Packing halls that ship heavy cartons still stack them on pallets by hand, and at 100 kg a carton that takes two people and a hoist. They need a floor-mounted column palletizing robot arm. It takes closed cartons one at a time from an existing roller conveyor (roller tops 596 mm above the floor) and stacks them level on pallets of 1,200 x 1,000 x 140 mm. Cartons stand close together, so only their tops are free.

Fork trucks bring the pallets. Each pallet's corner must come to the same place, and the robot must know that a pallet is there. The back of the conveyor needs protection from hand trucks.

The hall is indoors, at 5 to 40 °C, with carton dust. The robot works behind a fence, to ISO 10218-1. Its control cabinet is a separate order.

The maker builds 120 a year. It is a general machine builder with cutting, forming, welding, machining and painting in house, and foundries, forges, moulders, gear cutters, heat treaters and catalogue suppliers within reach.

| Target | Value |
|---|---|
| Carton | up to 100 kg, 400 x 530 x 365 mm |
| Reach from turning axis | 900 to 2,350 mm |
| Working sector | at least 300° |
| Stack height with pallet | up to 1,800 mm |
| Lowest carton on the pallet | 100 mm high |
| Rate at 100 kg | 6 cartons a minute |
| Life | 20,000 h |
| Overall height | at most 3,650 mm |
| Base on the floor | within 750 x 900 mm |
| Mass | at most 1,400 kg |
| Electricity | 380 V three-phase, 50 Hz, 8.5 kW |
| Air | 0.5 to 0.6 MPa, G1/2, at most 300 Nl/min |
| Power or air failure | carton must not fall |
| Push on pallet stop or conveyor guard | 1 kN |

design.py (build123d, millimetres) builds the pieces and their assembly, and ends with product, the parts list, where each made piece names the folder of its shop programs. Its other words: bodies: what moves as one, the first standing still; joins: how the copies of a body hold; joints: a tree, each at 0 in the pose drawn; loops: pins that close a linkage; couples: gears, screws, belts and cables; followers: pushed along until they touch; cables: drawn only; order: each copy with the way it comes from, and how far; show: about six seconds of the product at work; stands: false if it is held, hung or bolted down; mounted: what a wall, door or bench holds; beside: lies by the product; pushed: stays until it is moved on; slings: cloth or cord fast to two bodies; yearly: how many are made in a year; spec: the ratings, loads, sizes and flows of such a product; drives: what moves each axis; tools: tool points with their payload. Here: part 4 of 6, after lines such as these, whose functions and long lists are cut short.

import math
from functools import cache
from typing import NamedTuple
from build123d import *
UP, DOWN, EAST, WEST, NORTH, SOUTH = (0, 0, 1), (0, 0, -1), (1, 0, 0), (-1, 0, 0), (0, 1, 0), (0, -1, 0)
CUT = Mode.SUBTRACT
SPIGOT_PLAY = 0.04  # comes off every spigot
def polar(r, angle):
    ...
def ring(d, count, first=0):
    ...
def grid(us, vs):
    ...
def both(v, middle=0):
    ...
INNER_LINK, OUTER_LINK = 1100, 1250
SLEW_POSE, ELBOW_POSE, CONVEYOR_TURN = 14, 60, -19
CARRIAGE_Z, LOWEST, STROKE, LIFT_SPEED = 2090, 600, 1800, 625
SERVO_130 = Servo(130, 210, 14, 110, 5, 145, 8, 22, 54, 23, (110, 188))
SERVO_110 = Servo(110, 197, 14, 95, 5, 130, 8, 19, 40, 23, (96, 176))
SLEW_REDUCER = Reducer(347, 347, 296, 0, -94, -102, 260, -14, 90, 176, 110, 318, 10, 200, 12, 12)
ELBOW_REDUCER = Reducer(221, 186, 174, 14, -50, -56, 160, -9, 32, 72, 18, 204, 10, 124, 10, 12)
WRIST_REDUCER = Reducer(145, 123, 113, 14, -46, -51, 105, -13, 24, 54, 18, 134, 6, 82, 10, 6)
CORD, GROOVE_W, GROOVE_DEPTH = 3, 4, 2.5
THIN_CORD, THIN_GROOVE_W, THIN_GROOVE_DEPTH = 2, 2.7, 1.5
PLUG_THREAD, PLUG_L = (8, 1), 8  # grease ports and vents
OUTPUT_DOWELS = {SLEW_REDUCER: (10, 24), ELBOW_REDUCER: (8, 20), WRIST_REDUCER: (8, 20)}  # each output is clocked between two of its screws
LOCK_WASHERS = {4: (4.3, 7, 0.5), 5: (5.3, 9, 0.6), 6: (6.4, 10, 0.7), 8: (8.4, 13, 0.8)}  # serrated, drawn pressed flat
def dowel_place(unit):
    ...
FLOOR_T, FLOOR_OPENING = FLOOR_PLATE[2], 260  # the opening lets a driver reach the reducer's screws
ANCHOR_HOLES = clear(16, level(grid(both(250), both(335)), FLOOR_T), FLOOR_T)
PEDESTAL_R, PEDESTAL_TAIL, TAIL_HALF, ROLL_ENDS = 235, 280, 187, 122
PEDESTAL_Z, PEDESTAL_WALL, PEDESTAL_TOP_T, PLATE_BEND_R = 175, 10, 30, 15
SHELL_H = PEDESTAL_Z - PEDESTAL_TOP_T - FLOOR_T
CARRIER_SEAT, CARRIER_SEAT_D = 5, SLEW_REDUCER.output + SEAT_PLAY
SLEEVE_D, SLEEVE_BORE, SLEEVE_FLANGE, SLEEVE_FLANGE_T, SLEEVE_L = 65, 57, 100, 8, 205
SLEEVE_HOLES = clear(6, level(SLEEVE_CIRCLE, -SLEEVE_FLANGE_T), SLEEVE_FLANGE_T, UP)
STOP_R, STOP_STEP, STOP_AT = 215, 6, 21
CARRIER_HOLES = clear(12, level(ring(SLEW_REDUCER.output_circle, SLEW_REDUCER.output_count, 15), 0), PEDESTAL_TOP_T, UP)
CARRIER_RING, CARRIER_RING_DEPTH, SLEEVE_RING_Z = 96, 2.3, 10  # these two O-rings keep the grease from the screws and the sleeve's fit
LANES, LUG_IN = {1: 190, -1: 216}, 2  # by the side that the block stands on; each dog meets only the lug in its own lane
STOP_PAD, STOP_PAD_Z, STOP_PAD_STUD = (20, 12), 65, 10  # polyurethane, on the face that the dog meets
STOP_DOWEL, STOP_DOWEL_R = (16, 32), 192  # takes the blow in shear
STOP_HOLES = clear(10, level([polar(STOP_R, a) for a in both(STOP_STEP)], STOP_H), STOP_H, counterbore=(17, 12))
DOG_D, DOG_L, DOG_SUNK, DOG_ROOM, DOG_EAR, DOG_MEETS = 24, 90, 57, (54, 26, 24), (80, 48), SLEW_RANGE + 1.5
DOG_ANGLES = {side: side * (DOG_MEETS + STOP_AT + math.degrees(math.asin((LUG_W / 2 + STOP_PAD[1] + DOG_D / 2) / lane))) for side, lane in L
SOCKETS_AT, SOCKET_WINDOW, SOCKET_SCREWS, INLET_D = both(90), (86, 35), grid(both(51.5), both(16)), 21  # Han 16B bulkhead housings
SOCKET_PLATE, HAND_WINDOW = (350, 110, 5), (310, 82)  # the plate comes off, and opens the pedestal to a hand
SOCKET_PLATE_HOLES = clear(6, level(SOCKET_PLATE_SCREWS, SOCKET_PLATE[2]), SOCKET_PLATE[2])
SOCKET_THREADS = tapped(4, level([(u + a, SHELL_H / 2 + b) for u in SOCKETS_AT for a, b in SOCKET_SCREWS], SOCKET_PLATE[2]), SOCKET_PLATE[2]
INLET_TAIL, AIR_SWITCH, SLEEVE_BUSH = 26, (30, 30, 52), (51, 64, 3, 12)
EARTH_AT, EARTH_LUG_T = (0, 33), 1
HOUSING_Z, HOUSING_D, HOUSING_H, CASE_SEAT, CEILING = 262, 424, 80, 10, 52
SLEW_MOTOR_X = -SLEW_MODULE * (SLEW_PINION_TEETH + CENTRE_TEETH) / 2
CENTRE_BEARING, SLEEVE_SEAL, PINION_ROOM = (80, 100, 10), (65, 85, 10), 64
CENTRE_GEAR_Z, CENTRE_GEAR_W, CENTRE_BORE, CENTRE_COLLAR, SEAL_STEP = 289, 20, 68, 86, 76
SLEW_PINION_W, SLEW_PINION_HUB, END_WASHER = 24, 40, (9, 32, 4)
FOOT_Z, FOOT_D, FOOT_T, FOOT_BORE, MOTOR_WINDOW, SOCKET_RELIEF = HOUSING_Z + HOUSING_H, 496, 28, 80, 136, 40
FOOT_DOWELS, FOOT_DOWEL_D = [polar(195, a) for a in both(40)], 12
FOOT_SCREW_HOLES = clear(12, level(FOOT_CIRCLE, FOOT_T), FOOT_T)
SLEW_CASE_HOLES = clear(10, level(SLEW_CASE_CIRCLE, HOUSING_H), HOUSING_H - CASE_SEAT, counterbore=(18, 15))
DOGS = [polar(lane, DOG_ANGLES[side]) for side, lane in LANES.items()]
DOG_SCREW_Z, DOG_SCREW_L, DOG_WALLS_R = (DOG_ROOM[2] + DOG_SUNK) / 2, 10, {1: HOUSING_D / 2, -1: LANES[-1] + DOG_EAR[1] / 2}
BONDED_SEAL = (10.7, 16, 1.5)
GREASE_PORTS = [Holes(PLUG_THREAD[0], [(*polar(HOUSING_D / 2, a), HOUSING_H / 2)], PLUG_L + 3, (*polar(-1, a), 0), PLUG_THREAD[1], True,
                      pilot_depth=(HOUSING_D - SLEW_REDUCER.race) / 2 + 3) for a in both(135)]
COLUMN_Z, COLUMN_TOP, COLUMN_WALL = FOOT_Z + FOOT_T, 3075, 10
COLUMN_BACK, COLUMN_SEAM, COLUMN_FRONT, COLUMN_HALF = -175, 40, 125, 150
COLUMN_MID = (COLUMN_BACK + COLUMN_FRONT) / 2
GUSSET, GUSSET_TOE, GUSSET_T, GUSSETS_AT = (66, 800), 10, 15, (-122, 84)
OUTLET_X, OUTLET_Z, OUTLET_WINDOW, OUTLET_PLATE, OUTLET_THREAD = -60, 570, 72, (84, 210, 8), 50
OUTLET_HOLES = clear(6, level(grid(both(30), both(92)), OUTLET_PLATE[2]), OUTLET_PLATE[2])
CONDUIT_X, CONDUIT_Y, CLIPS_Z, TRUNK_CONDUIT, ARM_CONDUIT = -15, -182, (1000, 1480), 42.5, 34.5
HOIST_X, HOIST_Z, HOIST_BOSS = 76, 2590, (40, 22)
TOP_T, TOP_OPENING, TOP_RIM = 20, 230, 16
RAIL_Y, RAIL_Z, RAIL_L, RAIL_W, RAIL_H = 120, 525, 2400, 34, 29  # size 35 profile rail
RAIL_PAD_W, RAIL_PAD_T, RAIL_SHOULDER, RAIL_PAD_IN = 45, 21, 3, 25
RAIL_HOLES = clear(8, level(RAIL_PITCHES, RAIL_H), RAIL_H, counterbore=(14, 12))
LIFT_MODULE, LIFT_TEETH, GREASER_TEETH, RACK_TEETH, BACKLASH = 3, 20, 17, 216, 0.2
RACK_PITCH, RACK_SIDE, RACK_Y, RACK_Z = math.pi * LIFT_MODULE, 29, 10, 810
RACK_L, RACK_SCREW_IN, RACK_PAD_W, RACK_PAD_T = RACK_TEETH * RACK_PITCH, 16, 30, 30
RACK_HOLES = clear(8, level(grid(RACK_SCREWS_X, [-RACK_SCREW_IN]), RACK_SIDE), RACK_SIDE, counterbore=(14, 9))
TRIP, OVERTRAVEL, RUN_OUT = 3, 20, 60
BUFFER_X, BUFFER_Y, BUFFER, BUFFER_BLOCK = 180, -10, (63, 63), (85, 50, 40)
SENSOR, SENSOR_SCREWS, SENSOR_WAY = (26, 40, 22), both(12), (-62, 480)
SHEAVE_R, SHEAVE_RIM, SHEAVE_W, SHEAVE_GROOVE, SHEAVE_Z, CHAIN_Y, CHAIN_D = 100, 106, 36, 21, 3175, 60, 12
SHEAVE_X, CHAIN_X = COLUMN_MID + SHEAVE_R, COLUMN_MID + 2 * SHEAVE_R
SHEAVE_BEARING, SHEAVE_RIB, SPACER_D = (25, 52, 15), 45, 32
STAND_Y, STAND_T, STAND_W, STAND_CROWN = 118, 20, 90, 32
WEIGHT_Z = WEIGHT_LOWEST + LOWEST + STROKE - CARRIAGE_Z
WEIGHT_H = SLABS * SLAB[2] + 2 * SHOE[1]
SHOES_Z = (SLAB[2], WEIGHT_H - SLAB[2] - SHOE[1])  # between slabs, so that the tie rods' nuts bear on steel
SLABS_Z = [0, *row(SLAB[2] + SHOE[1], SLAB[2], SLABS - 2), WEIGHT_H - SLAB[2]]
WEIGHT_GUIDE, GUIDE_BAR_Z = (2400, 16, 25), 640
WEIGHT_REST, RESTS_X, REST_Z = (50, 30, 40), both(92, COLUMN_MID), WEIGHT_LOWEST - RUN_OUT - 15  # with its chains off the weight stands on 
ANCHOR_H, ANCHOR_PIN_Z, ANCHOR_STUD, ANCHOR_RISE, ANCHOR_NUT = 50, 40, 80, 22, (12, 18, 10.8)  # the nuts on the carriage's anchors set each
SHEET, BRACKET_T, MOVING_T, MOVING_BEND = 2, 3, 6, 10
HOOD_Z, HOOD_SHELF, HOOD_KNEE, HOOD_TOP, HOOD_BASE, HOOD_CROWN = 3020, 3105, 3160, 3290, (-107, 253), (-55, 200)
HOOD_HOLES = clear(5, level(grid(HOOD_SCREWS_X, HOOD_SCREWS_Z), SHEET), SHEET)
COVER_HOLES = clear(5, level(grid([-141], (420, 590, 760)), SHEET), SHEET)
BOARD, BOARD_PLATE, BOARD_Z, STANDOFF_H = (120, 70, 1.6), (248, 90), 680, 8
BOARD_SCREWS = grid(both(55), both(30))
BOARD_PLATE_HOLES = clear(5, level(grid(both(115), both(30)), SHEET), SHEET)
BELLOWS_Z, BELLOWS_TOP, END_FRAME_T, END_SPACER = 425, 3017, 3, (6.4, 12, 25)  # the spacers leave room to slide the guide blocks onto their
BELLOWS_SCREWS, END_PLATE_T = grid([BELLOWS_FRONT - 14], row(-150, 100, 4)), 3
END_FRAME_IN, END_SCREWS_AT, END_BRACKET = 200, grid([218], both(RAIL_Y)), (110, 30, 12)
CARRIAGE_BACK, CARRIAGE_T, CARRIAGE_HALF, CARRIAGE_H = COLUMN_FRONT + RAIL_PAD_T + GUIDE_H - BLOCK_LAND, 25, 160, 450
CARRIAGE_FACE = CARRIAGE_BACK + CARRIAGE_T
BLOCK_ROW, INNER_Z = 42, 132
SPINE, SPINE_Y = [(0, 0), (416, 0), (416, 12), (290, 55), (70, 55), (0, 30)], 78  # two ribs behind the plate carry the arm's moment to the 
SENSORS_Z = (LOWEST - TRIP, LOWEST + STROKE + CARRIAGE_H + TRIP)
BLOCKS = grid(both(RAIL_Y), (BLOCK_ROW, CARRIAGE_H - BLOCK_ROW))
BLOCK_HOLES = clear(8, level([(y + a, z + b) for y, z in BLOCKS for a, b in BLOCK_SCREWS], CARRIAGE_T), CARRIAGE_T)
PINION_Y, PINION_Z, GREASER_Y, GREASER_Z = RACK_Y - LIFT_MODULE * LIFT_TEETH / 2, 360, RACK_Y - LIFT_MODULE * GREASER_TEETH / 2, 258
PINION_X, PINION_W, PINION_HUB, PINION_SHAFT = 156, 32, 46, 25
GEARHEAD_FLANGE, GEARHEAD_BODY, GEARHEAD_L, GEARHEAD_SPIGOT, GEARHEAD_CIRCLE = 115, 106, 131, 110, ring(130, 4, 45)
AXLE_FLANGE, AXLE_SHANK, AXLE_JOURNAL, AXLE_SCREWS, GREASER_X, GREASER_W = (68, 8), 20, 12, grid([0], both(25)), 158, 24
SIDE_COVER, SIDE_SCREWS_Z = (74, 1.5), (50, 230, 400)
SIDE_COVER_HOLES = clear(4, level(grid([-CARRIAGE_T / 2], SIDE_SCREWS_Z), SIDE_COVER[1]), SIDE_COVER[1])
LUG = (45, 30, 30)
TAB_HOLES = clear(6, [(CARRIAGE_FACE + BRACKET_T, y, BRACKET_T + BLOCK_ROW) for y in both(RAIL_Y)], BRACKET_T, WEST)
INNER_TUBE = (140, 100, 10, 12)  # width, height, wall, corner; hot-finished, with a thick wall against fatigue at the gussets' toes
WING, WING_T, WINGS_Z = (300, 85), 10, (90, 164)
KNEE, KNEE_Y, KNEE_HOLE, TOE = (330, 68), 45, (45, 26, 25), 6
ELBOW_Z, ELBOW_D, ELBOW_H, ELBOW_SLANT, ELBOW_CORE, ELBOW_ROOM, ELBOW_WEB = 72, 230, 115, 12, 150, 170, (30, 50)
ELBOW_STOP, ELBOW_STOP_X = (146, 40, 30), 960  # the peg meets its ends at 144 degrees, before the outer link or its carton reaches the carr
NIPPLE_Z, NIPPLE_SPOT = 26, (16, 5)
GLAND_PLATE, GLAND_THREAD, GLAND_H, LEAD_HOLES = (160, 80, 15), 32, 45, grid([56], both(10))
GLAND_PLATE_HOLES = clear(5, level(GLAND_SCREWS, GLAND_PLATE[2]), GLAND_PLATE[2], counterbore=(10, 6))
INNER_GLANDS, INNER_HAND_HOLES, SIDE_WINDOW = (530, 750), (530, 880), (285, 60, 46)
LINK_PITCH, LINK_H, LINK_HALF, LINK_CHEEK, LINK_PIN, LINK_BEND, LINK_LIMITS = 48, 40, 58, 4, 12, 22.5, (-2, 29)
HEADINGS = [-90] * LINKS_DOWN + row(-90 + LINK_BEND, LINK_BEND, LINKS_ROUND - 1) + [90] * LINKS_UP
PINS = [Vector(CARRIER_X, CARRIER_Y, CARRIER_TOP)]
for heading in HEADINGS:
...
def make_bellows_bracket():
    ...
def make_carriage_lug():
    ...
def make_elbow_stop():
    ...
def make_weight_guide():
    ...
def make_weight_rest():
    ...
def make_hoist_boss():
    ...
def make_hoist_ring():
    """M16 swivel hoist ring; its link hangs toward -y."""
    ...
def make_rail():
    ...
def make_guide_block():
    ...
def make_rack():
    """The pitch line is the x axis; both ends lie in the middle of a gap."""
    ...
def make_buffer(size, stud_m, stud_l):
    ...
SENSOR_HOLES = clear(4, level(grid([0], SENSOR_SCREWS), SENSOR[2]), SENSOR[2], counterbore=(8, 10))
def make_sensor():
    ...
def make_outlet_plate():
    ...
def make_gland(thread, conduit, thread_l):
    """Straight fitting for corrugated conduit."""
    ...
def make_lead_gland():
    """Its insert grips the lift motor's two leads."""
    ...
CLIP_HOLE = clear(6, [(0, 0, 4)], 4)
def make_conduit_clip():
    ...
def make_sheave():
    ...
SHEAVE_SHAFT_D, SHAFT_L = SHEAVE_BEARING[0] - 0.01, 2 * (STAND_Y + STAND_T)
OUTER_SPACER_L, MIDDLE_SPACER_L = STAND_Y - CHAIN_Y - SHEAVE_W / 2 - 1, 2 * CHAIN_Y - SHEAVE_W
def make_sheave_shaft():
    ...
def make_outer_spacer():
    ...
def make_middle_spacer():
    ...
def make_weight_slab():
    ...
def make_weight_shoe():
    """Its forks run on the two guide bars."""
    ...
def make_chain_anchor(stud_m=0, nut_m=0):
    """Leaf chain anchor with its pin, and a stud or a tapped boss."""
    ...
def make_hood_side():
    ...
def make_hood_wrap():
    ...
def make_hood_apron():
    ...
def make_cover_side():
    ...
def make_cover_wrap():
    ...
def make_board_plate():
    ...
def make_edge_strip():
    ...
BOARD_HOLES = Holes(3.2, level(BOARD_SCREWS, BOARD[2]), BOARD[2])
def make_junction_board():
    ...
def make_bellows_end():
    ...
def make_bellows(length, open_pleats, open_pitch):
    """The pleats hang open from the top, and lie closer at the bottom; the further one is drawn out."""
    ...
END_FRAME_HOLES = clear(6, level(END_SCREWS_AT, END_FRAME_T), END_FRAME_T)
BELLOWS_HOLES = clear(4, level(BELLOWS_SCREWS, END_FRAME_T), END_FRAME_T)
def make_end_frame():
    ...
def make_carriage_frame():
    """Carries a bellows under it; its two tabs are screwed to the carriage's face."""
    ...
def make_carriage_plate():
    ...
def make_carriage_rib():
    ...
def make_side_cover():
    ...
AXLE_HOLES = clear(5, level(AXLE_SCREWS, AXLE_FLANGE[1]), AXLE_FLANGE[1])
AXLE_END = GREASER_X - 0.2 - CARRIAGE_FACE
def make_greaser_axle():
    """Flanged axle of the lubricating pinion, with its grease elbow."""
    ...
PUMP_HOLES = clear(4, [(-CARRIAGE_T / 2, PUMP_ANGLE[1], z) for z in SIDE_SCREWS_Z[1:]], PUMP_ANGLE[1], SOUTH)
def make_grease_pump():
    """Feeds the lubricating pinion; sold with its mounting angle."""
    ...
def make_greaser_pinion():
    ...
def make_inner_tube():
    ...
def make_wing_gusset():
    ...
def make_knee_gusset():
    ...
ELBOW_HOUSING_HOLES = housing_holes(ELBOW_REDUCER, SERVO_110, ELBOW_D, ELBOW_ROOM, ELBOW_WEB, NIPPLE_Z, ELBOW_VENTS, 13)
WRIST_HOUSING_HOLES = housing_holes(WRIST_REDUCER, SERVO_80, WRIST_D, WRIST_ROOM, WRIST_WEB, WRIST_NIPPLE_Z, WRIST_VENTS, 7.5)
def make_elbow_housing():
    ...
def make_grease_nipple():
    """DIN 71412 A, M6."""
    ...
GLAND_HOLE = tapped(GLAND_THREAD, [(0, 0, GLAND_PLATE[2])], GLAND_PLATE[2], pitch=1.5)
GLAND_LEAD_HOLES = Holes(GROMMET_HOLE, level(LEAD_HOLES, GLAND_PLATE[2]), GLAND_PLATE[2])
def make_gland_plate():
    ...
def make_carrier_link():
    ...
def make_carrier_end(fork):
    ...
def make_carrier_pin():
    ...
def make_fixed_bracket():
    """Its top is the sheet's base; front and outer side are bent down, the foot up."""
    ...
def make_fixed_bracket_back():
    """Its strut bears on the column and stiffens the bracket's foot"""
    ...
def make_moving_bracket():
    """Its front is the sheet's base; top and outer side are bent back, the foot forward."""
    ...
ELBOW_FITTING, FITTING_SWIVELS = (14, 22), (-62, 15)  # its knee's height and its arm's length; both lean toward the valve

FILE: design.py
@cache
def make_conveyor_guard():
    """Covers the rollers' chain."""
    with BuildPart() as part:
        block(*CONVEYOR_X, CONVEYOR_HALF - 58, CONVEYOR_HALF, ROLLER_Z - ROLLER_D / 2 + 8, CONVEYOR_SIDE[1] + 2)
        block(*CONVEYOR_X, CONVEYOR_HALF - 56, CONVEYOR_HALF, ROLLER_Z - ROLLER_D / 2, CONVEYOR_SIDE[1], CUT)
        block(*CONVEYOR_X, CONVEYOR_HALF, CONVEYOR_FACE - 15, CONVEYOR_SIDE[1], CONVEYOR_SIDE[1] + 2)
    return part.part


@cache
def make_conveyor_guide(length):
    """The wear strip of a side rail; it clips over its profile, and faces -y."""
    (thick, high), (front, back, inner) = GUIDE_STRIP, GUIDE_PROFILE
    with BuildPart() as part:
        block(*both(length / 2), 0, thick, *both(high / 2))
        fillet(part.edges().filter_by(Axis.X).group_by(Axis.Y)[0], 4)
        block(*both(length / 2), front, back, *both(inner / 2), CUT)
    return part.part


@cache
def make_conveyor_profile(length):
    front, back, high = GUIDE_PROFILE
    with BuildPart() as part:
        block(*both(length / 2), front, back, *both(high / 2))
        block(*both(length / 2), back - 6, back, *both(4), CUT)
        block(*both(length / 2), front + 4, back - 6, *both(9), CUT)
    return part.part


@cache
def make_conveyor_rod():
    """Sets a side rail; its nut bears on the post."""
    nut_at = CONVEYOR_FACE + GUIDE_POST[1] - GUIDE_Y - GUIDE_PROFILE[1]
    with BuildPart() as part:
        disc(12, 0, GUIDE_ROD_L)
        disc(24, nut_at, nut_at + 2.5)
        hexagon(18, nut_at + 2.5, nut_at + 13)
    return part.part


@cache
def make_conveyor_stop():
    """The end plate."""
    x = CONVEYOR_X[0] + 8
    with BuildPart() as part:
        block(x, x + 4, -CONVEYOR_HALF, CONVEYOR_HALF - 58, ROLLER_Z + 6, 745)
        fillet(part.edges().filter_by(Axis.X).group_by(Axis.Z)[-1], 10)
    return part.part


@cache
def make_conveyor_pusher():
    """Squares the carton against the far rail."""
    with BuildPart() as part:
        block(*PUSHER_X, PUSHER_Y - 16, PUSHER_Y, *PUSHER_Z)
        block(*PUSHER_X, PUSHER_Y - 16, PUSHER_Y - 3, PUSHER_Z[0] + 3, PUSHER_Z[1] - 3, CUT)
    return part.part


@cache
def make_conveyor_cylinder():
    """Twin-rod cylinder with its yoke; the rods' tails set its stroke."""
    wide, long, high = CYLINDER
    with BuildPart() as part:
        block(*both(wide / 2), -long - 14, -14, 0, high)
        chamfer(part.edges().filter_by(Axis.Y).group_by(Axis.Z)[-1], 4)
        block(*both(wide / 2 - 2), -10, 0, 3, high - 3)
        for x in both(wide / 4):
            rod(14, (x, 0, high / 2), SOUTH, long + 48)
            rod(28, (x, -long - 14, high / 2), SOUTH, 5)
        disc(13, high, high + 14, at=grid([-wide / 4], (-long, -34)))
    return part.part


@cache
def make_conveyor_motor():
    first, last = MOTOR_BARS_X
    middle, z = (first + last) / 2, MOTOR_BARS_Z[1]
    with BuildPart() as part:
        block(first - 15, last + 15, 90, 220, z, z + 10)
        block(first + 5, last - 5, 100, 210, z, z + 150)
        rod(125, (middle, -130, z + 75), NORTH, 230)
        rod(20, (middle, 210, z + 50), NORTH, 16)
    return part.part


@cache
def make_conveyor_air_unit():
    """Filter regulator with its gauge, and the oiler for the pusher; the robot's air is taken off between them."""
    with BuildPart() as part:
        for x in both(32):
            block(x - 26, x + 26, -52, 0, 405, 468)
            disc(42, 320, 405, at=[(x, -26)])
            disc(14, 303, 320, at=[(x, -26)])
            block(x - 3, x + 3, -48, -44, 335, 390, CUT)
        rod(18, (-110, -26, 445), EAST, 190)
        disc(16, 468, 490, at=[(32, -26)])
        rod(28, (-32, -52, 440), SOUTH, 10)
    return part.part


@cache
def make_conveyor_knob():
    with BuildPart() as part:
        turned([(0, 0), (24, 0), (24, 10), (18, 10), (18, 63), (15, 66), (0, 66)])
    return part.part


@cache
def make_conveyor_valve():
    with BuildPart() as part:
        block(112, 170, -25, 0, 536, 572)
        disc(12, 572, 590, at=grid((130, 152), [-12]))
        disc(12, 520, 536, at=[(141, -12)])
    return part.part


@cache
def make_conveyor_coil():
    with BuildPart() as part:
        block(170, 212, -23, 0, 538, 570)
        block(178, 208, -23, 0, 570, 596)
    return part.part


@cache
def make_conveyor_bolt():
    with BuildPart() as part:
        disc(17, 0, 1.5)
        hexagon(13, 1.5, 7)
    return part.part

@cache
def make_conveyor_foot():
    with BuildPart() as part:
        turned([(0, 0), (52, 0), (52, 10), (20, 28), (0, 28)])
    return part.part


@cache
def make_conveyor_stem():
    """A levelling foot's stem with its lock nut."""
    with BuildPart() as part:
        disc(16, 28, LEGS_Z)
        hexagon(22, 28, 36)
        hexagon(24, LEGS_Z - 10, LEGS_Z)
    return part.part


# Where the groups stand

def aimed(at, z_dir, x_dir=None):
    return Location(Plane(at, x_dir=x_dir, z_dir=z_dir))


def upright(x, y, z):
    """For a plate that stands in the x-z plane and is thick toward -y."""
    return aimed((x, y, z), SOUTH, EAST)


def facing(x, y, z):
    """For a plate that stands in the y-z plane and is thick toward +x."""
    return aimed((x, y, z), EAST, NORTH)


def seats(frames, holes, raised=0.0, far_end=False):
    """Where the heads of the screws in these holes bear."""
    way, sunk = Vector(holes.way), holes.depth if far_end else holes.counterbore[1] - raised
    return [frame * aimed(Vector(mouth) + way * sunk, way if far_end else -way) for frame in (frames if isinstance(frames, list) else [frames]) for mouth in holes.at]


def in_mesh(z, teeth):
    """The turn at which a pinion at this height has a tooth in a gap of the rack."""
    return Rot(0, 0, math.degrees(math.remainder(RACK_Z - CARRIAGE_Z - z, RACK_PITCH) / (LIFT_MODULE * teeth / 2)))


def plug_places(motor, servo):
    return [motor * aimed((x, 0, z), EAST, (0, *polar(1, PLUG_TURN))) for x, z in socket_faces(servo)]


def motor_bearing_places(motor, servo):
    return [motor * Pos(0, 0, z) for z in servo_bearing_sizes(servo)[3]]


def main_bearing_places(carrier, unit):
    low, high, width, _ = reducer_levels(unit)
    return [carrier * Pos(0, 0, z) for z in (low - width - 0.05, high + 0.05)]


def disc_places(carrier, unit):
    low, high, _, _ = reducer_levels(unit)
    return [carrier * Pos(0, 0, z) for z in (low + 1, (low + high + 1) / 2)]


def crank_places(carrier, unit):
    return [carrier * Pos(*at) for at in ring(unit.cranks, 3)]


def dowel_in(carrier, unit):
    return carrier * Pos(*dowel_place(unit), unit.face - OUTPUT_DOWELS[unit][1] / 2) * dowel(*OUTPUT_DOWELS[unit])


def motor_ring_place(motor):
    return motor * Pos(0, 0, -THIN_GROOVE_DEPTH / 2)


FLIP, HALF_TURN = Rot(180, 0, 0), Rot(0, 0, 180)
BASE = Rot(0, 0, -SLEW_POSE)
PEDESTAL_TOP = BASE * Pos(0, 0, PEDESTAL_Z - PEDESTAL_TOP_T)
PEDESTAL_BACK = BASE * aimed((PEDESTAL_WALL - PEDESTAL_TAIL, 0, FLOOR_T), WEST, SOUTH)
SOCKET_PLATE_AT = PEDESTAL_BACK * Pos(0, 0, PEDESTAL_WALL)
SOCKETS = [SOCKET_PLATE_AT * Pos(u, SHELL_H / 2, SOCKET_PLATE[2]) for u in SOCKETS_AT]
AIR_INLET = SOCKET_PLATE_AT * Pos(0, SHELL_H / 2, SOCKET_PLATE[2])
AIR_SWITCH_AT = AIR_INLET * Pos(0, 0, 12 - INLET_TAIL)
EARTH_LUG = SOCKET_PLATE_AT * Pos(*EARTH_AT) * FLIP
SLEW_STOPS = [BASE * Rot(0, 0, side * STOP_AT) * Pos(0, 0, PEDESTAL_Z) for side in LANES]
STOP_PADS = [seats(stop, stop_pad_hole(side))[0] for stop, side in zip(SLEW_STOPS, LANES)]
DOG_SCREWS = [aimed((*polar(lane + (DOG_D - SPIGOT_PLAY) / 2 + DOG_SCREW_L, DOG_ANGLES[side]), HOUSING_Z + DOG_SCREW_Z), (*polar(1, DOG_ANGLES[side]), 0)) for side, lane in LANES.items()]
SLEW_CASE = Pos(0, 0, HOUSING_Z + CASE_SEAT)
SLEW_CARRIER = BASE * SLEW_CASE
CENTRE_BEARINGS = [SLEW_CASE * Pos(0, 0, SLEW_REDUCER.carrier_top - CENTRE_BEARING[2]), Pos(0, 0, HOUSING_Z + CEILING)]
SLEW_ROTOR = Pos(SLEW_MOTOR_X, 0, FOOT_Z)
SLEW_MOTOR = SLEW_ROTOR * HALF_TURN
SLEW_PINION_AT = SLEW_ROTOR * Pos(0, 0, -SERVO_130.reach - 1)
RAIL_PADS = [aimed((COLUMN_FRONT, -RAIL_Y, RAIL_Z), EAST, UP), aimed((COLUMN_FRONT, RAIL_Y, RAIL_Z + RAIL_L), EAST, DOWN)]
RAILS = [pad * Pos(0, 0, RAIL_PAD_T) for pad in RAIL_PADS]
RACK = aimed((COLUMN_FRONT + RACK_PAD_T, RACK_Y, RACK_Z), EAST, UP)
BUFFER_FACES = (LOWEST - OVERTRAVEL - BUFFER[1], LOWEST + STROKE + CARRIAGE_H + OVERTRAVEL + BUFFER[1])
SENSORS = [facing(COLUMN_FRONT, BUFFER_Y, z) for z in SENSORS_Z]
STANDS = [upright(SHEAVE_X, y, COLUMN_TOP + TOP_T) for y in (-STAND_Y, STAND_Y + STAND_T)]
SHEAVES = [aimed((SHEAVE_X, y, SHEAVE_Z), NORTH) for y in both(CHAIN_Y)]
SHEAVE_BEARINGS = [sheave * Pos(0, 0, z) for sheave in SHEAVES for z in (-SHEAVE_W / 2, SHEAVE_W / 2 - SHEAVE_BEARING[2])]
HOISTS = [upright(HOIST_X, -COLUMN_HALF, HOIST_Z), aimed((HOIST_X, COLUMN_HALF, HOIST_Z), NORTH, WEST)]
OUTLET = upright(OUTLET_X, -COLUMN_HALF, OUTLET_Z)
CLIPS = [upright(CONDUIT_X, -COLUMN_HALF, z) for z in CLIPS_Z]
SIDE_SHEETS = [upright(0, y, 0) for y in (-COLUMN_HALF, COLUMN_HALF + SHEET)]
BOARD_PLATE_AT = aimed((COLUMN_BACK, 0, BOARD_Z), WEST, SOUTH)
BOARD_AT = BOARD_PLATE_AT * Pos(0, 0, STANDOFF_H)
END_FRAMES = [Pos(0, 0, BELLOWS_Z) * FLIP, Pos(0, 0, BELLOWS_TOP)]
BELLOWS_ENDS = [(BELLOWS_Z + END_PLATE_T, CARRIAGE_Z - BRACKET_T - END_PLATE_T), (CARRIAGE_Z + CARRIAGE_H + BRACKET_T + END_PLATE_T, BELLOWS_TOP - END_PLATE_T)]
BELLOWS_L = [top - bottom for bottom, top in BELLOWS_ENDS]
END_SEATS_Z = (BELLOWS_Z - END_FRAME_T, BELLOWS_TOP + END_FRAME_T + END_SPACER[2])
FIXED_BRACKET = Pos(0, 0, FIXED_TOP - BRACKET_T)
FIXED_BRACKET_BACK = facing(FIXED_BACK - BRACKET_T, 0, 0)
WEIGHT = Pos(COLUMN_MID, 0, WEIGHT_Z)
CARRIAGE = Pos(0, 0, CARRIAGE_Z)
CARRIAGE_PLATE = CARRIAGE * facing(CARRIAGE_BACK, 0, 0)
CARRIAGE_FRAMES = [CARRIAGE * Pos(0, 0, -BRACKET_T), CARRIAGE * Pos(0, 0, CARRIAGE_H + BRACKET_T) * FLIP]
CARRIAGE_ANCHORS = [CARRIAGE * Pos(CHAIN_X, y, CARRIAGE_H + ANCHOR_RISE) for y in both(CHAIN_Y)]
SIDE_COVERS = [CARRIAGE * upright(CARRIAGE_FACE, y, 0) for y in (-CARRIAGE_HALF, CARRIAGE_HALF + SIDE_COVER[1])]
PUMP_AT = CARRIAGE * Pos(CARRIAGE_FACE, CARRIAGE_HALF + SIDE_COVER[1], 0)
GEARHEAD = CARRIAGE * aimed((CARRIAGE_FACE, PINION_Y, PINION_Z), EAST, UP)
GEARHEAD_SHAFT = CARRIAGE * facing(CARRIAGE_FACE, PINION_Y, PINION_Z) * in_mesh(PINION_Z, LIFT_TEETH)
LIFT_PINION_AT = GEARHEAD_SHAFT * Pos(0, 0, PINION_X - CARRIAGE_FACE)
LIFT_MOTOR = GEARHEAD * Pos(0, 0, GEARHEAD_L)
GREASER_AXLE = CARRIAGE * facing(CARRIAGE_FACE, GREASER_Y, GREASER_Z)
MOVING_BRACKET = CARRIAGE * facing(MOVING_X, 0, 0)
ELBOW_CASE = CARRIAGE * Pos(INNER_LINK, 0, ELBOW_Z)
ELBOW_MOTOR = ELBOW_CASE * Pos(0, 0, ELBOW_WEB[1]) * HALF_TURN
OUTER = CARRIAGE * Pos(INNER_LINK, 0, 0) * Rot(0, 0, ELBOW_POSE)
ELBOW_CARRIER = OUTER * Pos(0, 0, ELBOW_Z)
DRUM = OUTER * Pos(0, 0, DRUM_Z)
INNER_PLATES = [CARRIAGE * Pos(x, 0, INNER_Z + INNER_TUBE[1] / 2) for x in INNER_GLANDS]
OUTER_PLATES = [OUTER * Pos(x, 0, OUTER_Z + OUTER_TUBE[1] / 2) for x in OUTER_GLANDS]
WRIST_CASE = OUTER * Pos(OUTER_LINK, 0, WRIST_Z)
WRIST_MOTOR = WRIST_CASE * Pos(0, 0, WRIST_WEB[1]) * HALF_TURN
WRIST_CARRIER = WRIST_CASE * Rot(0, 0, CONVEYOR_TURN - ELBOW_POSE)
TOOL = WRIST_CARRIER * Pos(0, 0, TOOL_Z - WRIST_Z)
CONDUIT_ARM = TOOL * Pos(0, 0, TOOL_RIM + ARM_BUSH[2])
POST = CONDUIT_ARM * Pos(ARM_GLAND, 0, ARM_PLATE[2])
GLANDS = seats(INNER_PLATES + OUTER_PLATES, GLAND_HOLE) + seats(POST, POST_THREAD)
INPUT_ENDS = [ELBOW_MOTOR * Pos(0, 0, input_gear_tip(ELBOW_REDUCER, ELBOW_WEB)), WRIST_MOTOR * Pos(0, 0, input_gear_tip(WRIST_REDUCER, WRIST_WEB))]
GREASE_PLUGS = [at for port in GREASE_PORTS for at in seats(Pos(0, 0, HOUSING_Z), port, -0.5)] + seats(ELBOW_CASE, ELBOW_HOUSING_HOLES[3]) + seats(WRIST_CASE, WRIST_HOUSING_HOLES[3])
CARTRIDGES = [TOOL * aimed((0, y, EJECTOR_Z + EJECTOR[2] / 2), EAST, UP) for y in CARTRIDGES_Y]
SPACER_FOOT_AT, SPACER_TUBE_AT = TOOL * Pos(0, 0, SPACER_FOOT_Z), TOOL * Pos(0, 0, SPACER_FOOT_Z + SPACER_FOOT[2])
INLET_CAPS = [TOOL * facing(EJECTOR[0] / 2, y, EJECTOR_Z) for y in both(EJECTOR_Y)]
EXHAUST_CAPS = [TOOL * aimed((-EJECTOR[0] / 2, y, EJECTOR_Z), WEST, SOUTH) for y in both(EJECTOR_Y)]
FITTINGS = [cap * Pos(CARTRIDGE_Y, EJECTOR[2] / 2, CAP_T) * Rot(0, 0, turn) for cap, turn in zip(INLET_CAPS, FITTING_SWIVELS)]
SWITCH_FITTING, BLOW_FITTING = TOOL * Pos(*SWITCH_PORT, EJECTOR_Z) * Rot(0, 0, -90), TOOL * Pos(*BLOW_PORT, EJECTOR_Z)
RIBS = [SPACER_TUBE_AT * Rot(0, 0, a) * upright(SPACER_TUBE[0] / 2, RIB_T / 2, 0) for a in RIB_TURNS]
RIB_GROMMET = RIBS[2] * Pos(*RIB_EYE_AT, RIB_T)
VALVE_AT, BLOW_VALVE_AT, SWITCH_AT = [SPACER_TUBE_AT * Pos(VALVE_X, *middle) for middle in (VALVE_MIDDLE, BLOW_VALVE_MIDDLE, SWITCH_MIDDLE)]
VALVE_INLET, *VALVE_OUTLETS = [VALVE_AT * aimed(port.at[0], -Vector(port.way), EAST) for port in VALVE_PORTS]
SIDE_OUTLET = VALVE_OUTLETS[1] * Rot(0, 0, -15)
COIL_AT = VALVE_AT * facing(VALVE[0], COIL_Y, 0)
VALVE_PLUG_AT = BLOW_VALVE_AT * aimed((BLOW_VALVE[0] / 2, -BLOW_VALVE[1] / 2 - BLOW_COIL[1], 0), SOUTH, EAST)
TEE_AT = SPACER_TUBE_AT * Rot(0, 0, TEE_TURN) * facing((SPACER_TUBE[0] + TEE[0]) / 2, 0, TEE_Z) * Rot(0, 0, TEE_TILT) * Pos(-TEE_SCREW[0], -TEE_SCREW[1])
CONVEYOR = Pos(TOOL.position.X, TOOL.position.Y, 0) * Rot(0, 0, CONVEYOR_TURN)
GUIDES = {side: CONVEYOR * Pos(sum(ends) / 2, side * GUIDE_Y, GUIDE_Z) * Rot(0, 0, 90 - 90 * side) for side, ends in GUIDE_ENDS.items()}
GUIDES_L = {side: last - first for side, (first, last) in GUIDE_ENDS.items()}
CONVEYOR_FEET = [CONVEYOR * Pos(*at) for at in grid(LEGS_X, both(CONVEYOR_FACE - CONVEYOR_LEG / 2))]
CYLINDER_AT, AIR_UNIT = CONVEYOR * Pos(CYLINDER_X, PUSHER_Y - 3, CYLINDER_Z), CONVEYOR * Pos(LEGS_X[0] - 10, -CONVEYOR_FACE, 0)
CONVEYOR_NEAR = CONVEYOR * Pos(0, -CONVEYOR_FACE, 0)
GUARD_FEET = [CONVEYOR * Pos(x, GUARD_Y, 0) for x in GUARD_POSTS_X]
GUARD_GUSSETS = [foot * Rot(0, 0, a) * upright(GUARD_TUBE[0] / 2, y + GUARD_GUSSET[2] / 2, GUARD_FOOT[2])
                 for foot in GUARD_FEET for a in both(90) for y in both(GUARD_TUBE[1] / 2 - GUARD_TUBE[3] - GUARD_GUSSET[2] / 2)]
STACK = Pos(*STACK_AT, 0) * Rot(0, 0, STACK_TURN)
SHORT, LONG = CARTON[0] + 2, CARTON[1] + 2
STACKED = [Pos(-LONG / 2, SHORT / 2, PALLET[2]) * Rot(0, 0, 90), Pos(-SHORT / 2, SHORT + LONG / 2, PALLET[2]), Pos(-LONG - SHORT / 2, LONG / 2, PALLET[2]),
           *[Pos(-SHORT - LONG / 2, LONG + SHORT / 2 - 30 * layer, PALLET[2] + layer * CARTON[2]) * Rot(0, 0, 90) for layer in (0, 1)]]
LOCATOR = STACK * Pos(PALLET_CORNER[0] + 4, PALLET_CORNER[1] - 4, 0)
LOCATOR_W, LOCATOR_H = LOCATOR_TUBE[:2]
LOCATOR_START = LOCATOR_W - LOCATOR_LEGS[0]
SHORT_TUBE = LOCATOR * Pos(LOCATOR_W / 2, 0, LOCATOR_H / 2) * Rot(0, 0, 90)
PALLET_SENSOR_AT = SHORT_TUBE * Pos(0, 0, LOCATOR_H / 2)

# Screws that clamp too little metal to stay tight by their stretch stand on lock washers: their threads, and the faces that they clamp
SHORT_SCREWS = {
    "Socket plate screw": (6, seats(SOCKET_PLATE_AT, SOCKET_PLATE_HOLES)),
    "Fixed bracket screw": (6, seats(FIXED_BRACKET, FIXED_FOOT_HOLES)),
    "Fixed end screw": (5, seats(FIXED_BRACKET_BACK, FIXED_BACK_HOLES)),
    "Board plate screw": (5, seats(BOARD_PLATE_AT, BOARD_PLATE_HOLES)),
    "Cover screw": (5, seats(SIDE_SHEETS[0], COVER_HOLES) + seats(SIDE_SHEETS[1], COVER_HOLES, far_end=True)),
    "Hood screw": (5, seats(SIDE_SHEETS[0], HOOD_HOLES) + seats(SIDE_SHEETS[1], HOOD_HOLES, far_end=True)),
    "Lower frame screw": (6, seats(END_FRAMES[0], END_FRAME_HOLES, far_end=True)),
    "Side cover screw": (4, seats(SIDE_COVERS[0], SIDE_COVER_HOLES) + seats(SIDE_COVERS[1], SIDE_COVER_HOLES, far_end=True)[:1] + seats(PUMP_AT, PUMP_HOLES)),
    "Frame screw": (6, seats(CARRIAGE_FRAMES, TAB_HOLES)),
    "Moving bracket screw": (6, seats(MOVING_BRACKET, MOVING_FOOT_HOLES)),
    "Drum cover screw": (5, seats(DRUM * Pos(0, 0, -DRUM_COVER_T), DRUM_COVER_HOLES)),
    "Valve screw": (4, seats(SPACER_TUBE_AT, VALVE_HOLES)),
    "End screw": (8, [at * FLIP * Pos(0, 0, END_WASHER[2]) for at in (SLEW_PINION_AT, LIFT_PINION_AT)]),
    "Greaser screw": (6, [GREASER_AXLE * Pos(0, 0, AXLE_END - 1.6) * FLIP]),
}


def on_washers(name):
    m, places = SHORT_SCREWS[name]
    return [at * Pos(0, 0, LOCK_WASHERS[m][2]) for at in places]


def washer_seats(thread):
    return [at for m, places in SHORT_SCREWS.values() if m == thread for at in places]


if __name__ == "__main__":
    assembly = Compound(children=[
        Pos(0, 0, BELLOWS_ENDS[0][0]) * make_bellows(BELLOWS_L[0], 30, 46),  # Lower bellows-1
        Pos(0, 0, BELLOWS_ENDS[1][0]) * make_bellows(BELLOWS_L[1], 9, 32),  # Upper bellows-1

        BASE * make_floor_plate(),  # Floor plate-1
        BASE * Pos(0, 0, FLOOR_T) * make_pedestal_shell(),  # Pedestal shell-1
        PEDESTAL_BACK * make_pedestal_back(),  # Pedestal back-1
        PEDESTAL_TOP * make_pedestal_top(),  # Pedestal top-1
        *[at * stud(16, 62) for at in seats(BASE, ANCHOR_HOLES, 62 - FLOOR_T)],  # Anchor stud
        *[at * washer(17, 30, 3) for at in seats(BASE, ANCHOR_HOLES)],  # Anchor washer
        *[at * nut(16, 24, 14.8) for at in seats(BASE, ANCHOR_HOLES, 3)],  # Anchor nut
        SOCKET_PLATE_AT * make_socket_plate(),  # Socket plate-1
        *[at * cap_screw(6, 14) for at in on_washers("Socket plate screw")],  # Socket plate screw
        SOCKETS[0] * make_socket(),  # Power socket-1
        SOCKETS[1] * make_socket(),  # Signal socket-1
        *[at * cap_screw(4, 12) for at in seats(SOCKET_PLATE_AT, SOCKET_THREADS, 4)],  # Socket screw
        AIR_INLET * make_air_inlet(),  # Air inlet-1
        AIR_SWITCH_AT * make_air_switch(),  # Air pressure switch-1
        SOCKET_PLATE_AT * Pos(0, SHELL_H / 2, -6) * nut(20, 27, 6),  # Inlet nut-1
        EARTH_LUG * make_earth_lug(),  # Earth lug-1
        EARTH_LUG * Pos(0, 0, EARTH_LUG_T) * cap_screw(6, 14),  # Earth bolt-1
        SOCKET_PLATE_AT * Pos(*EARTH_AT, SOCKET_PLATE[2]) * nut(6, 10, 5.2),  # Earth nut-1
        PEDESTAL_TOP * make_cable_sleeve(),  # Cable sleeve-1
        *[PEDESTAL_TOP * at * make_sleeve_bush() for at in (Pos(0, 0, -SLEEVE_FLANGE_T) * FLIP, Pos(0, 0, SLEEVE_L))],  # Sleeve bush
        PEDESTAL_TOP * Pos(0, 0, SLEEVE_RING_Z) * o_ring(SLEEVE_RING),  # Sleeve O-ring-1
        Pos(0, 0, PEDESTAL_Z - CARRIER_SEAT - CARRIER_RING_DEPTH / 2) * o_ring(CARRIER_RING, CORD),  # Pedestal O-ring-1
        *[at * cap_screw(6, 20) for at in seats(PEDESTAL_TOP, SLEEVE_HOLES)],  # Sleeve screw
        SLEW_STOPS[0] * make_slew_stop(1),  # Inner slew stop-1
        SLEW_STOPS[1] * make_slew_stop(-1),  # Outer slew stop-1
        *[at * cap_screw(10, 55) for at in seats(SLEW_STOPS, STOP_HOLES)],  # Stop screw
        *[at * Pos(STOP_DOWEL_R, 0, -STOP_DOWEL[1] / 2) * dowel(*STOP_DOWEL) for at in SLEW_STOPS],  # Stop dowel
        *[at * make_buffer(STOP_PAD, 6, STOP_PAD_STUD) for at in STOP_PADS],  # Stop pad
        dowel_in(SLEW_CARRIER, SLEW_REDUCER),  # Slew dowel-1
        SLEW_CARRIER * make_reducer_carrier(SLEW_REDUCER),  # Slew carrier-1
        *[at * make_main_bearing(SLEW_REDUCER) for at in main_bearing_places(SLEW_CARRIER, SLEW_REDUCER)],  # Slew main bearing
        *[at * make_cycloid_disc(SLEW_REDUCER) for at in disc_places(SLEW_CARRIER, SLEW_REDUCER)],  # Slew cycloid disc
        *[at * make_crank(SLEW_REDUCER) for at in crank_places(SLEW_CARRIER, SLEW_REDUCER)],  # Slew crank
        *[at * cap_screw(12, 40) for at in seats(PEDESTAL_TOP, CARRIER_HOLES)],  # Slew carrier screw
        *[at * bearing_ring(CENTRE_BEARING, True) for at in CENTRE_BEARINGS],  # Centre bearing outer
        *[at * bearing_ring(CENTRE_BEARING, False) for at in CENTRE_BEARINGS],  # Centre bearing inner
        Pos(0, 0, CENTRE_GEAR_Z) * make_centre_gear(),  # Centre gear-1
        CENTRE_BEARINGS[1] * Pos(0, 0, CENTRE_BEARING[2]) * make_centre_spring(),  # Centre spring-1

        SLEW_CASE * make_reducer_case(SLEW_REDUCER),  # Slew case-1
        SLEW_CASE * Pos(0, 0, SLEW_REDUCER.bottom) * make_output_seal(SLEW_REDUCER),  # Slew seal-1
        SLEW_CASE * Pos(0, 0, groove_z(SLEW_REDUCER)) * case_ring(SLEW_REDUCER),  # Slew O-ring-1
        Pos(0, 0, HOUSING_Z) * make_slew_housing(),  # Slew housing-1
        *[at * washer(*BONDED_SEAL) for at in seats(Pos(0, 0, HOUSING_Z), SLEW_CASE_HOLES)],  # Bonded washer
        *[at * cap_screw(10, 70) for at in seats(Pos(0, 0, HOUSING_Z), SLEW_CASE_HOLES, BONDED_SEAL[2])],  # Slew case screw
        *[at * stud(PLUG_THREAD[0], PLUG_L, 4) for at in GREASE_PLUGS],  # Grease plug
        *[Pos(*at, HOUSING_Z + DOG_SUNK - DOG_L) * make_slew_dog() for at in DOGS],  # Slew dog
        *[at * stud(8, DOG_SCREW_L, 4) for at in DOG_SCREWS],  # Dog screw
        Pos(0, 0, FOOT_Z - SLEEVE_SEAL[2]) * lip_seal(*SLEEVE_SEAL),  # Sleeve seal-1
        *[Pos(*at, FOOT_Z - 20) * dowel(FOOT_DOWEL_D, 40) for at in FOOT_DOWELS],  # Foot dowel
        SLEW_MOTOR * make_servo_housing(SERVO_130),  # Slew motor-1
        motor_ring_place(SLEW_MOTOR) * o_ring(SERVO_130.spigot),  # Slew motor O-ring-1
        SLEW_MOTOR * make_servo_stator(SERVO_130),  # Slew stator-1
        SLEW_MOTOR * make_servo_brake(SERVO_130),  # Slew brake-1
        SLEW_MOTOR * make_servo_encoder(SERVO_130),  # Slew encoder-1
        *[at * make_servo_bearing(SERVO_130) for at in motor_bearing_places(SLEW_MOTOR, SERVO_130)],  # Slew motor bearing
        *[at * make_plug(SERVO_130.socket) for at in plug_places(SLEW_MOTOR, SERVO_130)],  # Slew plug
        *[at * cap_screw(8, 25) for at in seats(SLEW_MOTOR, servo_screw_holes(SERVO_130))],  # Slew motor screw
        SLEW_ROTOR * make_servo_rotor(SERVO_130),  # Slew rotor-1
        SLEW_PINION_AT * make_slew_pinion(),  # Slew pinion-1
        *[at * FLIP * make_end_washer() for at in (SLEW_PINION_AT, LIFT_PINION_AT)],  # End washer
        *[at * cap_screw(8, 20) for at in on_washers("End screw")],  # End screw
        Pos(0, 0, FOOT_Z) * make_foot_flange(),  # Foot flange-1
        *[at * cap_screw(12, 50) for at in seats(Pos(0, 0, FOOT_Z), FOOT_SCREW_HOLES)],  # Foot screw
        Pos(0, 0, 0) * make_rear_channel(),  # Rear channel-1
        Pos(0, 0, 0) * make_front_channel(),  # Front channel-1
        *[aimed((x + GUSSET_T * (side < 0), side * COLUMN_HALF, COLUMN_Z), (side, 0, 0), (0, side, 0)) * make_column_gusset() for side in (-1, 1) for x in GUSSETS_AT],  # Column gusset
        *[aimed((x, 0, GUIDE_BAR_Z), way, UP) * make_weight_guide() for x, way in ((COLUMN_BACK + COLUMN_WALL, EAST), (COLUMN_FRONT - COLUMN_WALL, WEST))],  # Weight guide
        *[aimed((x, side * (COLUMN_HALF - COLUMN_WALL), REST_Z - WEIGHT_REST[2]), UP, (0, -side, 0)) * make_weight_rest() for x in RESTS_X for side in (-1, 1)],  # Weight rest
        Pos(0, 0, COLUMN_TOP) * make_top_plate(),  # Top plate-1
        *[at * make_sheave_stand() for at in STANDS],  # Sheave stand

        *[at * make_rail_pad() for at in RAIL_PADS],  # Rail pad
        aimed((COLUMN_FRONT, RACK_Y + RACK_SCREW_IN, RACK_Z), EAST, UP) * make_rack_pad(),  # Rack pad-1
        *[Pos(COLUMN_FRONT, BUFFER_Y, z) * make_buffer_block() for z in (BUFFER_FACES[0] - BUFFER_BLOCK[2], BUFFER_FACES[1])],  # Buffer block
        *[Pos(COLUMN_FRONT, y, z) * make_bellows_bracket() for z in (END_SEATS_Z[0] - END_BRACKET[2], END_SEATS_Z[1]) for _, y in END_SCREWS_AT],  # Bellows bracket
        *[at * make_hoist_boss() for at in HOISTS],  # Hoist boss
        *[at * Pos(0, 0, HOIST_BOSS[1]) * make_hoist_ring() for at in HOISTS],  # Hoist ring
        *[at * make_rail() for at in RAILS],  # Rail
        *[at * cap_screw(8, 30) for at in seats(RAILS, RAIL_HOLES)],  # Rail screw
        RACK * make_rack(),  # Rack-1
        *[at * cap_screw(8, 35) for at in seats(RACK, RACK_HOLES)],  # Rack screw
        *[aimed((BUFFER_X, BUFFER_Y, z), way) * make_buffer(BUFFER, 10, 25) for z, way in zip(BUFFER_FACES, (UP, DOWN))],  # Buffer
        *[at * make_sensor() for at in SENSORS],  # Overtravel sensor
        *[at * cap_screw(4, 20) for at in seats(SENSORS, SENSOR_HOLES)],  # Sensor screw
        *[at * button_screw(4, 8) for at in seats(Pos(0, 0, 0), SPARE_HOLES)],  # Blanking screw
        facing(COLUMN_FRONT, *SENSOR_WAY) * grommet(COLUMN_WALL),  # Column grommet-1
        aimed((SHEAVE_X, -SHAFT_L / 2, SHEAVE_Z), NORTH) * make_sheave_shaft(),  # Sheave shaft-1
        aimed((SHEAVE_X, -MIDDLE_SPACER_L / 2, SHEAVE_Z), NORTH) * make_middle_spacer(),  # Middle spacer-1
        *[aimed((SHEAVE_X, side * (CHAIN_Y + SHEAVE_W / 2), SHEAVE_Z), (0, side, 0)) * make_outer_spacer() for side in (-1, 1)],  # Outer spacer
        *[Pos(SHEAVE_X, y, SHEAVE_Z + SHEAVE_BEARING[0] / 2 + 20) * stud(8, 20, 4) for y in both(STAND_Y + STAND_T / 2)],  # Shaft set screw
        *[at * bearing_ring(SHEAVE_BEARING, False) for at in SHEAVE_BEARINGS],  # Sheave bearing inner
        *[at * bearing_ring(SHEAVE_BEARING, True) for at in SHEAVE_BEARINGS],  # Sheave bearing outer
        *[at * make_sheave() for at in SHEAVES],  # Sheave
        OUTLET * make_outlet_plate(),  # Outlet plate-1
        *[at * button_screw(6, 16) for at in seats(OUTLET, OUTLET_HOLES)],  # Outlet screw
        OUTLET * Pos(0, 0, OUTLET_PLATE[2]) * make_gland(OUTLET_THREAD, TRUNK_CONDUIT, 17),  # Trunk gland-1
        OUTLET * Pos(0, 0, -8) * nut(OUTLET_THREAD, 60, 8),  # Gland nut-1
        *[at * make_conduit_clip() for at in CLIPS],  # Conduit clip
        *[at * button_screw(6, 12) for at in seats(CLIPS, CLIP_HOLE)],  # Clip screw
        FIXED_BRACKET * make_fixed_bracket(),  # Fixed bracket-1
        FIXED_BRACKET_BACK * make_fixed_bracket_back(),  # Fixed bracket back-1
        *[at * cap_screw(6, 12) for at in on_washers("Fixed bracket screw")],  # Fixed bracket screw
        Pos(PINS[0]) * Rot(0, 90, 0) * make_carrier_end(False),  # Carrier fixed end-1
        *[at * button_screw(5, 16) for at in on_washers("Fixed end screw")],  # Fixed end screw
        BOARD_PLATE_AT * make_board_plate(),  # Board plate-1
        BOARD_PLATE_AT * make_edge_strip(),  # Edge strip-1
        *[at * button_screw(5, 10) for at in on_washers("Board plate screw")],  # Board plate screw
        *[BOARD_PLATE_AT * Pos(*at) * washer(3, 4.2, STANDOFF_H) for at in BOARD_SCREWS],  # Standoff
        BOARD_AT * make_junction_board(),  # Junction board-1
        *[at * cap_screw(3, 6) for at in seats(BOARD_AT, BOARD_HOLES)],  # Board screw
        *[at * make_cover_side() for at in SIDE_SHEETS],  # Cover side
        upright(0, COLUMN_HALF, 0) * make_cover_wrap(),  # Cover wrap-1
        *[at * button_screw(5, 10) for at in on_washers("Cover screw")],  # Cover screw
        *[at * make_hood_side() for at in SIDE_SHEETS],  # Hood side
        upright(0, COLUMN_HALF, 0) * make_hood_wrap(),  # Hood wrap-1
        Pos(0, 0, HOOD_SHELF - SHEET) * make_hood_apron(),  # Hood apron-1
        *[at * button_screw(5, 10) for at in on_washers("Hood screw")],  # Hood screw
        *[at * cap_screw(6, 12) for at in on_washers("Lower frame screw")],  # Lower frame screw
        *[at * cap_screw(6, 40) for at in seats(END_FRAMES[1], END_FRAME_HOLES, far_end=True)],  # Upper frame screw
        *[at * washer(*END_SPACER) for at in seats(END_FRAMES[1], END_FRAME_HOLES)],  # Frame spacer
        *[at * Pos(0, 0, -END_PLATE_T) * make_bellows_end() for at in END_FRAMES + CARRIAGE_FRAMES],  # Bellows end plate
        *[at * button_screw(4, 6) for at in seats(END_FRAMES + CARRIAGE_FRAMES, BELLOWS_HOLES)],  # Bellows screw
        *[at * make_end_frame() for at in END_FRAMES],  # End frame

        *[WEIGHT * Pos(0, 0, z) * make_weight_slab() for z in SLABS_Z],  # Weight slab
        *[WEIGHT * Pos(0, 0, z) * make_weight_shoe() for z in SHOES_Z],  # Weight shoe
        *[WEIGHT * Pos(0, y, WEIGHT_H + 20) * stud(16, 550) for y in both(CHAIN_Y)],  # Tie rod
        *[WEIGHT * Pos(0, y, 0) * FLIP * washer(17, 30, 3) for y in both(CHAIN_Y)],  # Tie washer
        *[WEIGHT * Pos(0, y, -3) * FLIP * lock_nut() for y in both(CHAIN_Y)],  # Tie nut
        *[WEIGHT * Pos(0, y, WEIGHT_H) * make_chain_anchor(nut_m=16) for y in both(CHAIN_Y)],  # Weight anchor

        CARRIAGE_PLATE * make_carriage_plate(),  # Carriage plate-1
        *[CARRIAGE * Pos(CARRIAGE_BACK, y, z) * HALF_TURN * make_carriage_lug() for y, z in [(BUFFER_Y, 0), *grid((-CHAIN_Y, BUFFER_Y, CHAIN_Y), [CARRIAGE_H - LUG[2]])]],  # Carriage lug
        *[CARRIAGE * aimed((CARRIAGE_BACK, y + WING_T / 2, 0), SOUTH, UP) * make_carriage_rib() for y in both(SPINE_Y)],  # Carriage rib
        *[at * make_chain_anchor(stud_m=ANCHOR_NUT[0]) for at in CARRIAGE_ANCHORS],  # Carriage anchor
        *[at * Pos(0, 0, z - ANCHOR_RISE) * nut(*ANCHOR_NUT) for z in (0, -LUG[2] - ANCHOR_NUT[2]) for at in CARRIAGE_ANCHORS],  # Chain nut
        *[CARRIAGE * aimed((COLUMN_FRONT + RAIL_PAD_T, y, z), EAST, UP) * make_guide_block() for y, z in BLOCKS],  # Guide block
        *[at * cap_screw(8, 30) for at in seats(CARRIAGE_PLATE, BLOCK_HOLES)],  # Block screw
        GEARHEAD * make_gearhead_housing(),  # Gearhead housing-1
        GEARHEAD * make_motor_adapter(),  # Motor adapter-1
        *[at * cap_screw(6, 35) for at in seats(GEARHEAD, ADAPTER_HOLES)],  # Adapter screw
        *[GEARHEAD * Pos(0, 0, z) * washer(35, 72, 17) for z in (-6, 21)],  # Gearhead bearing
        *[at * cap_screw(8, 30) for at in seats(GEARHEAD, GEARHEAD_FLANGE_HOLES)],  # Gearhead screw
        GEARHEAD_SHAFT * make_gearhead_shaft(),  # Gearhead shaft-1
        *[GEARHEAD_SHAFT * Pos(*at, PLANETS_Z) * washer(12, PLANET_D, PLANET_W) for at in ring(SUN_D + PLANET_D + 1, 3)],  # Gearhead planet
        GEARHEAD * make_gearhead_sun(),  # Gearhead sun-1
        LIFT_PINION_AT * make_lift_pinion(),  # Lift pinion-1
        LIFT_MOTOR * make_servo_housing(SERVO_130),  # Lift motor-1
        LIFT_MOTOR * make_servo_stator(SERVO_130),  # Lift stator-1
        LIFT_MOTOR * make_servo_brake(SERVO_130),  # Lift brake-1
        LIFT_MOTOR * make_servo_encoder(SERVO_130),  # Lift encoder-1
        *[at * make_servo_bearing(SERVO_130) for at in motor_bearing_places(LIFT_MOTOR, SERVO_130)],  # Lift motor bearing
        *[at * make_angle_plug(SERVO_130.socket) for at in plug_places(LIFT_MOTOR, SERVO_130)],  # Lift plug
        *[at * cap_screw(8, 25) for at in seats(LIFT_MOTOR, servo_screw_holes(SERVO_130))],  # Lift motor screw
        LIFT_MOTOR * make_servo_rotor(SERVO_130),  # Lift rotor-1
        GREASER_AXLE * make_greaser_axle(),  # Greaser axle-1
        *[at * cap_screw(5, 20) for at in seats(GREASER_AXLE, AXLE_HOLES)],  # Axle screw
        GREASER_AXLE * Pos(0, 0, GREASER_X - CARRIAGE_FACE) * in_mesh(GREASER_Z, GREASER_TEETH) * make_greaser_pinion(),  # Greaser pinion-1
        GREASER_AXLE * Pos(0, 0, AXLE_END) * FLIP * washer(6.4, 18, 1.6),  # Greaser washer-1
        *[at * cap_screw(6, 12) for at in on_washers("Greaser screw")],  # Greaser screw
        *[at * make_side_cover() for at in SIDE_COVERS],  # Side cover
        PUMP_AT * make_grease_pump(),  # Grease pump-1
        *[at * button_screw(4, 10) for at in on_washers("Side cover screw")],  # Side cover screw
        *[at * make_carriage_frame() for at in CARRIAGE_FRAMES],  # Carriage frame
        *[at * button_screw(6, 12) for at in on_washers("Frame screw")],  # Frame screw
        MOVING_BRACKET * make_moving_bracket(),  # Moving bracket-1
        *[at * cap_screw(6, 12) for at in on_washers("Moving bracket screw")],  # Moving bracket screw
        Pos(PINS[-1]) * Rot(0, -90, 0) * make_carrier_end(True),  # Carrier moving end-1
        *[at * button_screw(5, 20) for at in seats(MOVING_BRACKET, MOVING_END_HOLES)],  # Moving end screw
        *[Pos(pin) * Rot(0, -heading, 0) * make_carrier_link() for pin, heading in zip(PINS, HEADINGS)],  # Carrier link
        *[aimed(pin + Vector(0, side * (LINK_HALF + 0.5), 0), (0, -side, 0)) * make_carrier_pin() for pin in PINS for side in (-1, 1)],  # Carrier pin

        CARRIAGE * Pos(CARRIAGE_FACE, 0, INNER_Z) * make_inner_tube(),  # Inner tube-1
        *[CARRIAGE * aimed((CARRIAGE_FACE, side * INNER_TUBE[0] / 2, z + WING_T * (side < 0)), (0, 0, side), EAST) * make_wing_gusset() for side in (-1, 1) for z in WINGS_Z],  # Wing gusset
        *[CARRIAGE * aimed((CARRIAGE_FACE, y, INNER_Z - INNER_TUBE[1] / 2), NORTH, EAST) * make_knee_gusset() for y in (-KNEE_Y - WING_T, KNEE_Y)],  # Knee gusset
        CARRIAGE * aimed((ELBOW_STOP_X, -ELBOW_STOP[0] / 2, INNER_Z - INNER_TUBE[1] / 2 - ELBOW_STOP[2]), UP, NORTH) * make_elbow_stop(),  # Elbow stop-1
        CARRIAGE * upright(SIDE_WINDOW[0], -INNER_TUBE[0] / 2, INNER_Z) * oval_grommet(),  # Oval grommet-1
        ELBOW_CASE * make_elbow_housing(),  # Elbow housing-1
        *[at * aimed((0, NIPPLE_SPOT[1] - d / 2, z), SOUTH) * make_grease_nipple() for at, d, z in ((ELBOW_CASE, ELBOW_D, NIPPLE_Z), (WRIST_CASE, WRIST_D, WRIST_NIPPLE_Z))],  # Grease nipple
        *[at * make_gland_plate() for at in INNER_PLATES + OUTER_PLATES],  # Gland plate
        *[at * cap_screw(5, 16) for at in seats(INNER_PLATES + OUTER_PLATES, GLAND_PLATE_HOLES)],  # Gland plate screw
        INNER_PLATES[0] * Pos(0, 0, GLAND_PLATE[2]) * make_lead_gland(),  # Lead gland-1
        *[at * make_gland(GLAND_THREAD, ARM_CONDUIT, 11) for at in GLANDS[1:]],  # Conduit gland
        *[at * grommet(GLAND_PLATE[2]) for at in seats([INNER_PLATES[1], OUTER_PLATES[1]], GLAND_LEAD_HOLES)],  # Lead grommet
        *[at * grommet(GLAND_PLATE[2], 0) for at in seats([INNER_PLATES[0], OUTER_PLATES[0]], GLAND_LEAD_HOLES)],  # Blind grommet
        ELBOW_CASE * make_reducer_case(ELBOW_REDUCER),  # Elbow case-1
        ELBOW_CASE * Pos(0, 0, ELBOW_REDUCER.bottom) * make_output_seal(ELBOW_REDUCER),  # Elbow seal-1
        ELBOW_CASE * Pos(0, 0, groove_z(ELBOW_REDUCER)) * case_ring(ELBOW_REDUCER),  # Elbow O-ring-1
        *[at * cap_screw(10, 30) for at in seats(ELBOW_CASE, case_holes(ELBOW_REDUCER))],  # Elbow case screw
        ELBOW_MOTOR * make_servo_housing(SERVO_110),  # Elbow motor-1
        motor_ring_place(ELBOW_MOTOR) * o_ring(SERVO_110.spigot),  # Elbow motor O-ring-1
        ELBOW_MOTOR * make_servo_stator(SERVO_110),  # Elbow stator-1
        ELBOW_MOTOR * make_servo_brake(SERVO_110),  # Elbow brake-1
        ELBOW_MOTOR * make_servo_encoder(SERVO_110),  # Elbow encoder-1
        *[at * make_servo_bearing(SERVO_110) for at in motor_bearing_places(ELBOW_MOTOR, SERVO_110)],  # Elbow motor bearing
        *[at * make_plug(SERVO_110.socket) for at in plug_places(ELBOW_MOTOR, SERVO_110)],  # Elbow plug
        *[at * cap_screw(8, 25) for at in seats(ELBOW_MOTOR, servo_screw_holes(SERVO_110))],  # Elbow motor screw
        ELBOW_MOTOR * make_servo_rotor(SERVO_110),  # Elbow rotor-1
        ELBOW_MOTOR * make_input_gear(ELBOW_REDUCER, SERVO_110, ELBOW_WEB),  # Elbow input gear-1
        *[at * FLIP * cap_screw(6, 30) for at in INPUT_ENDS],  # Input screw

        ELBOW_CARRIER * make_reducer_carrier(ELBOW_REDUCER),  # Elbow carrier-1
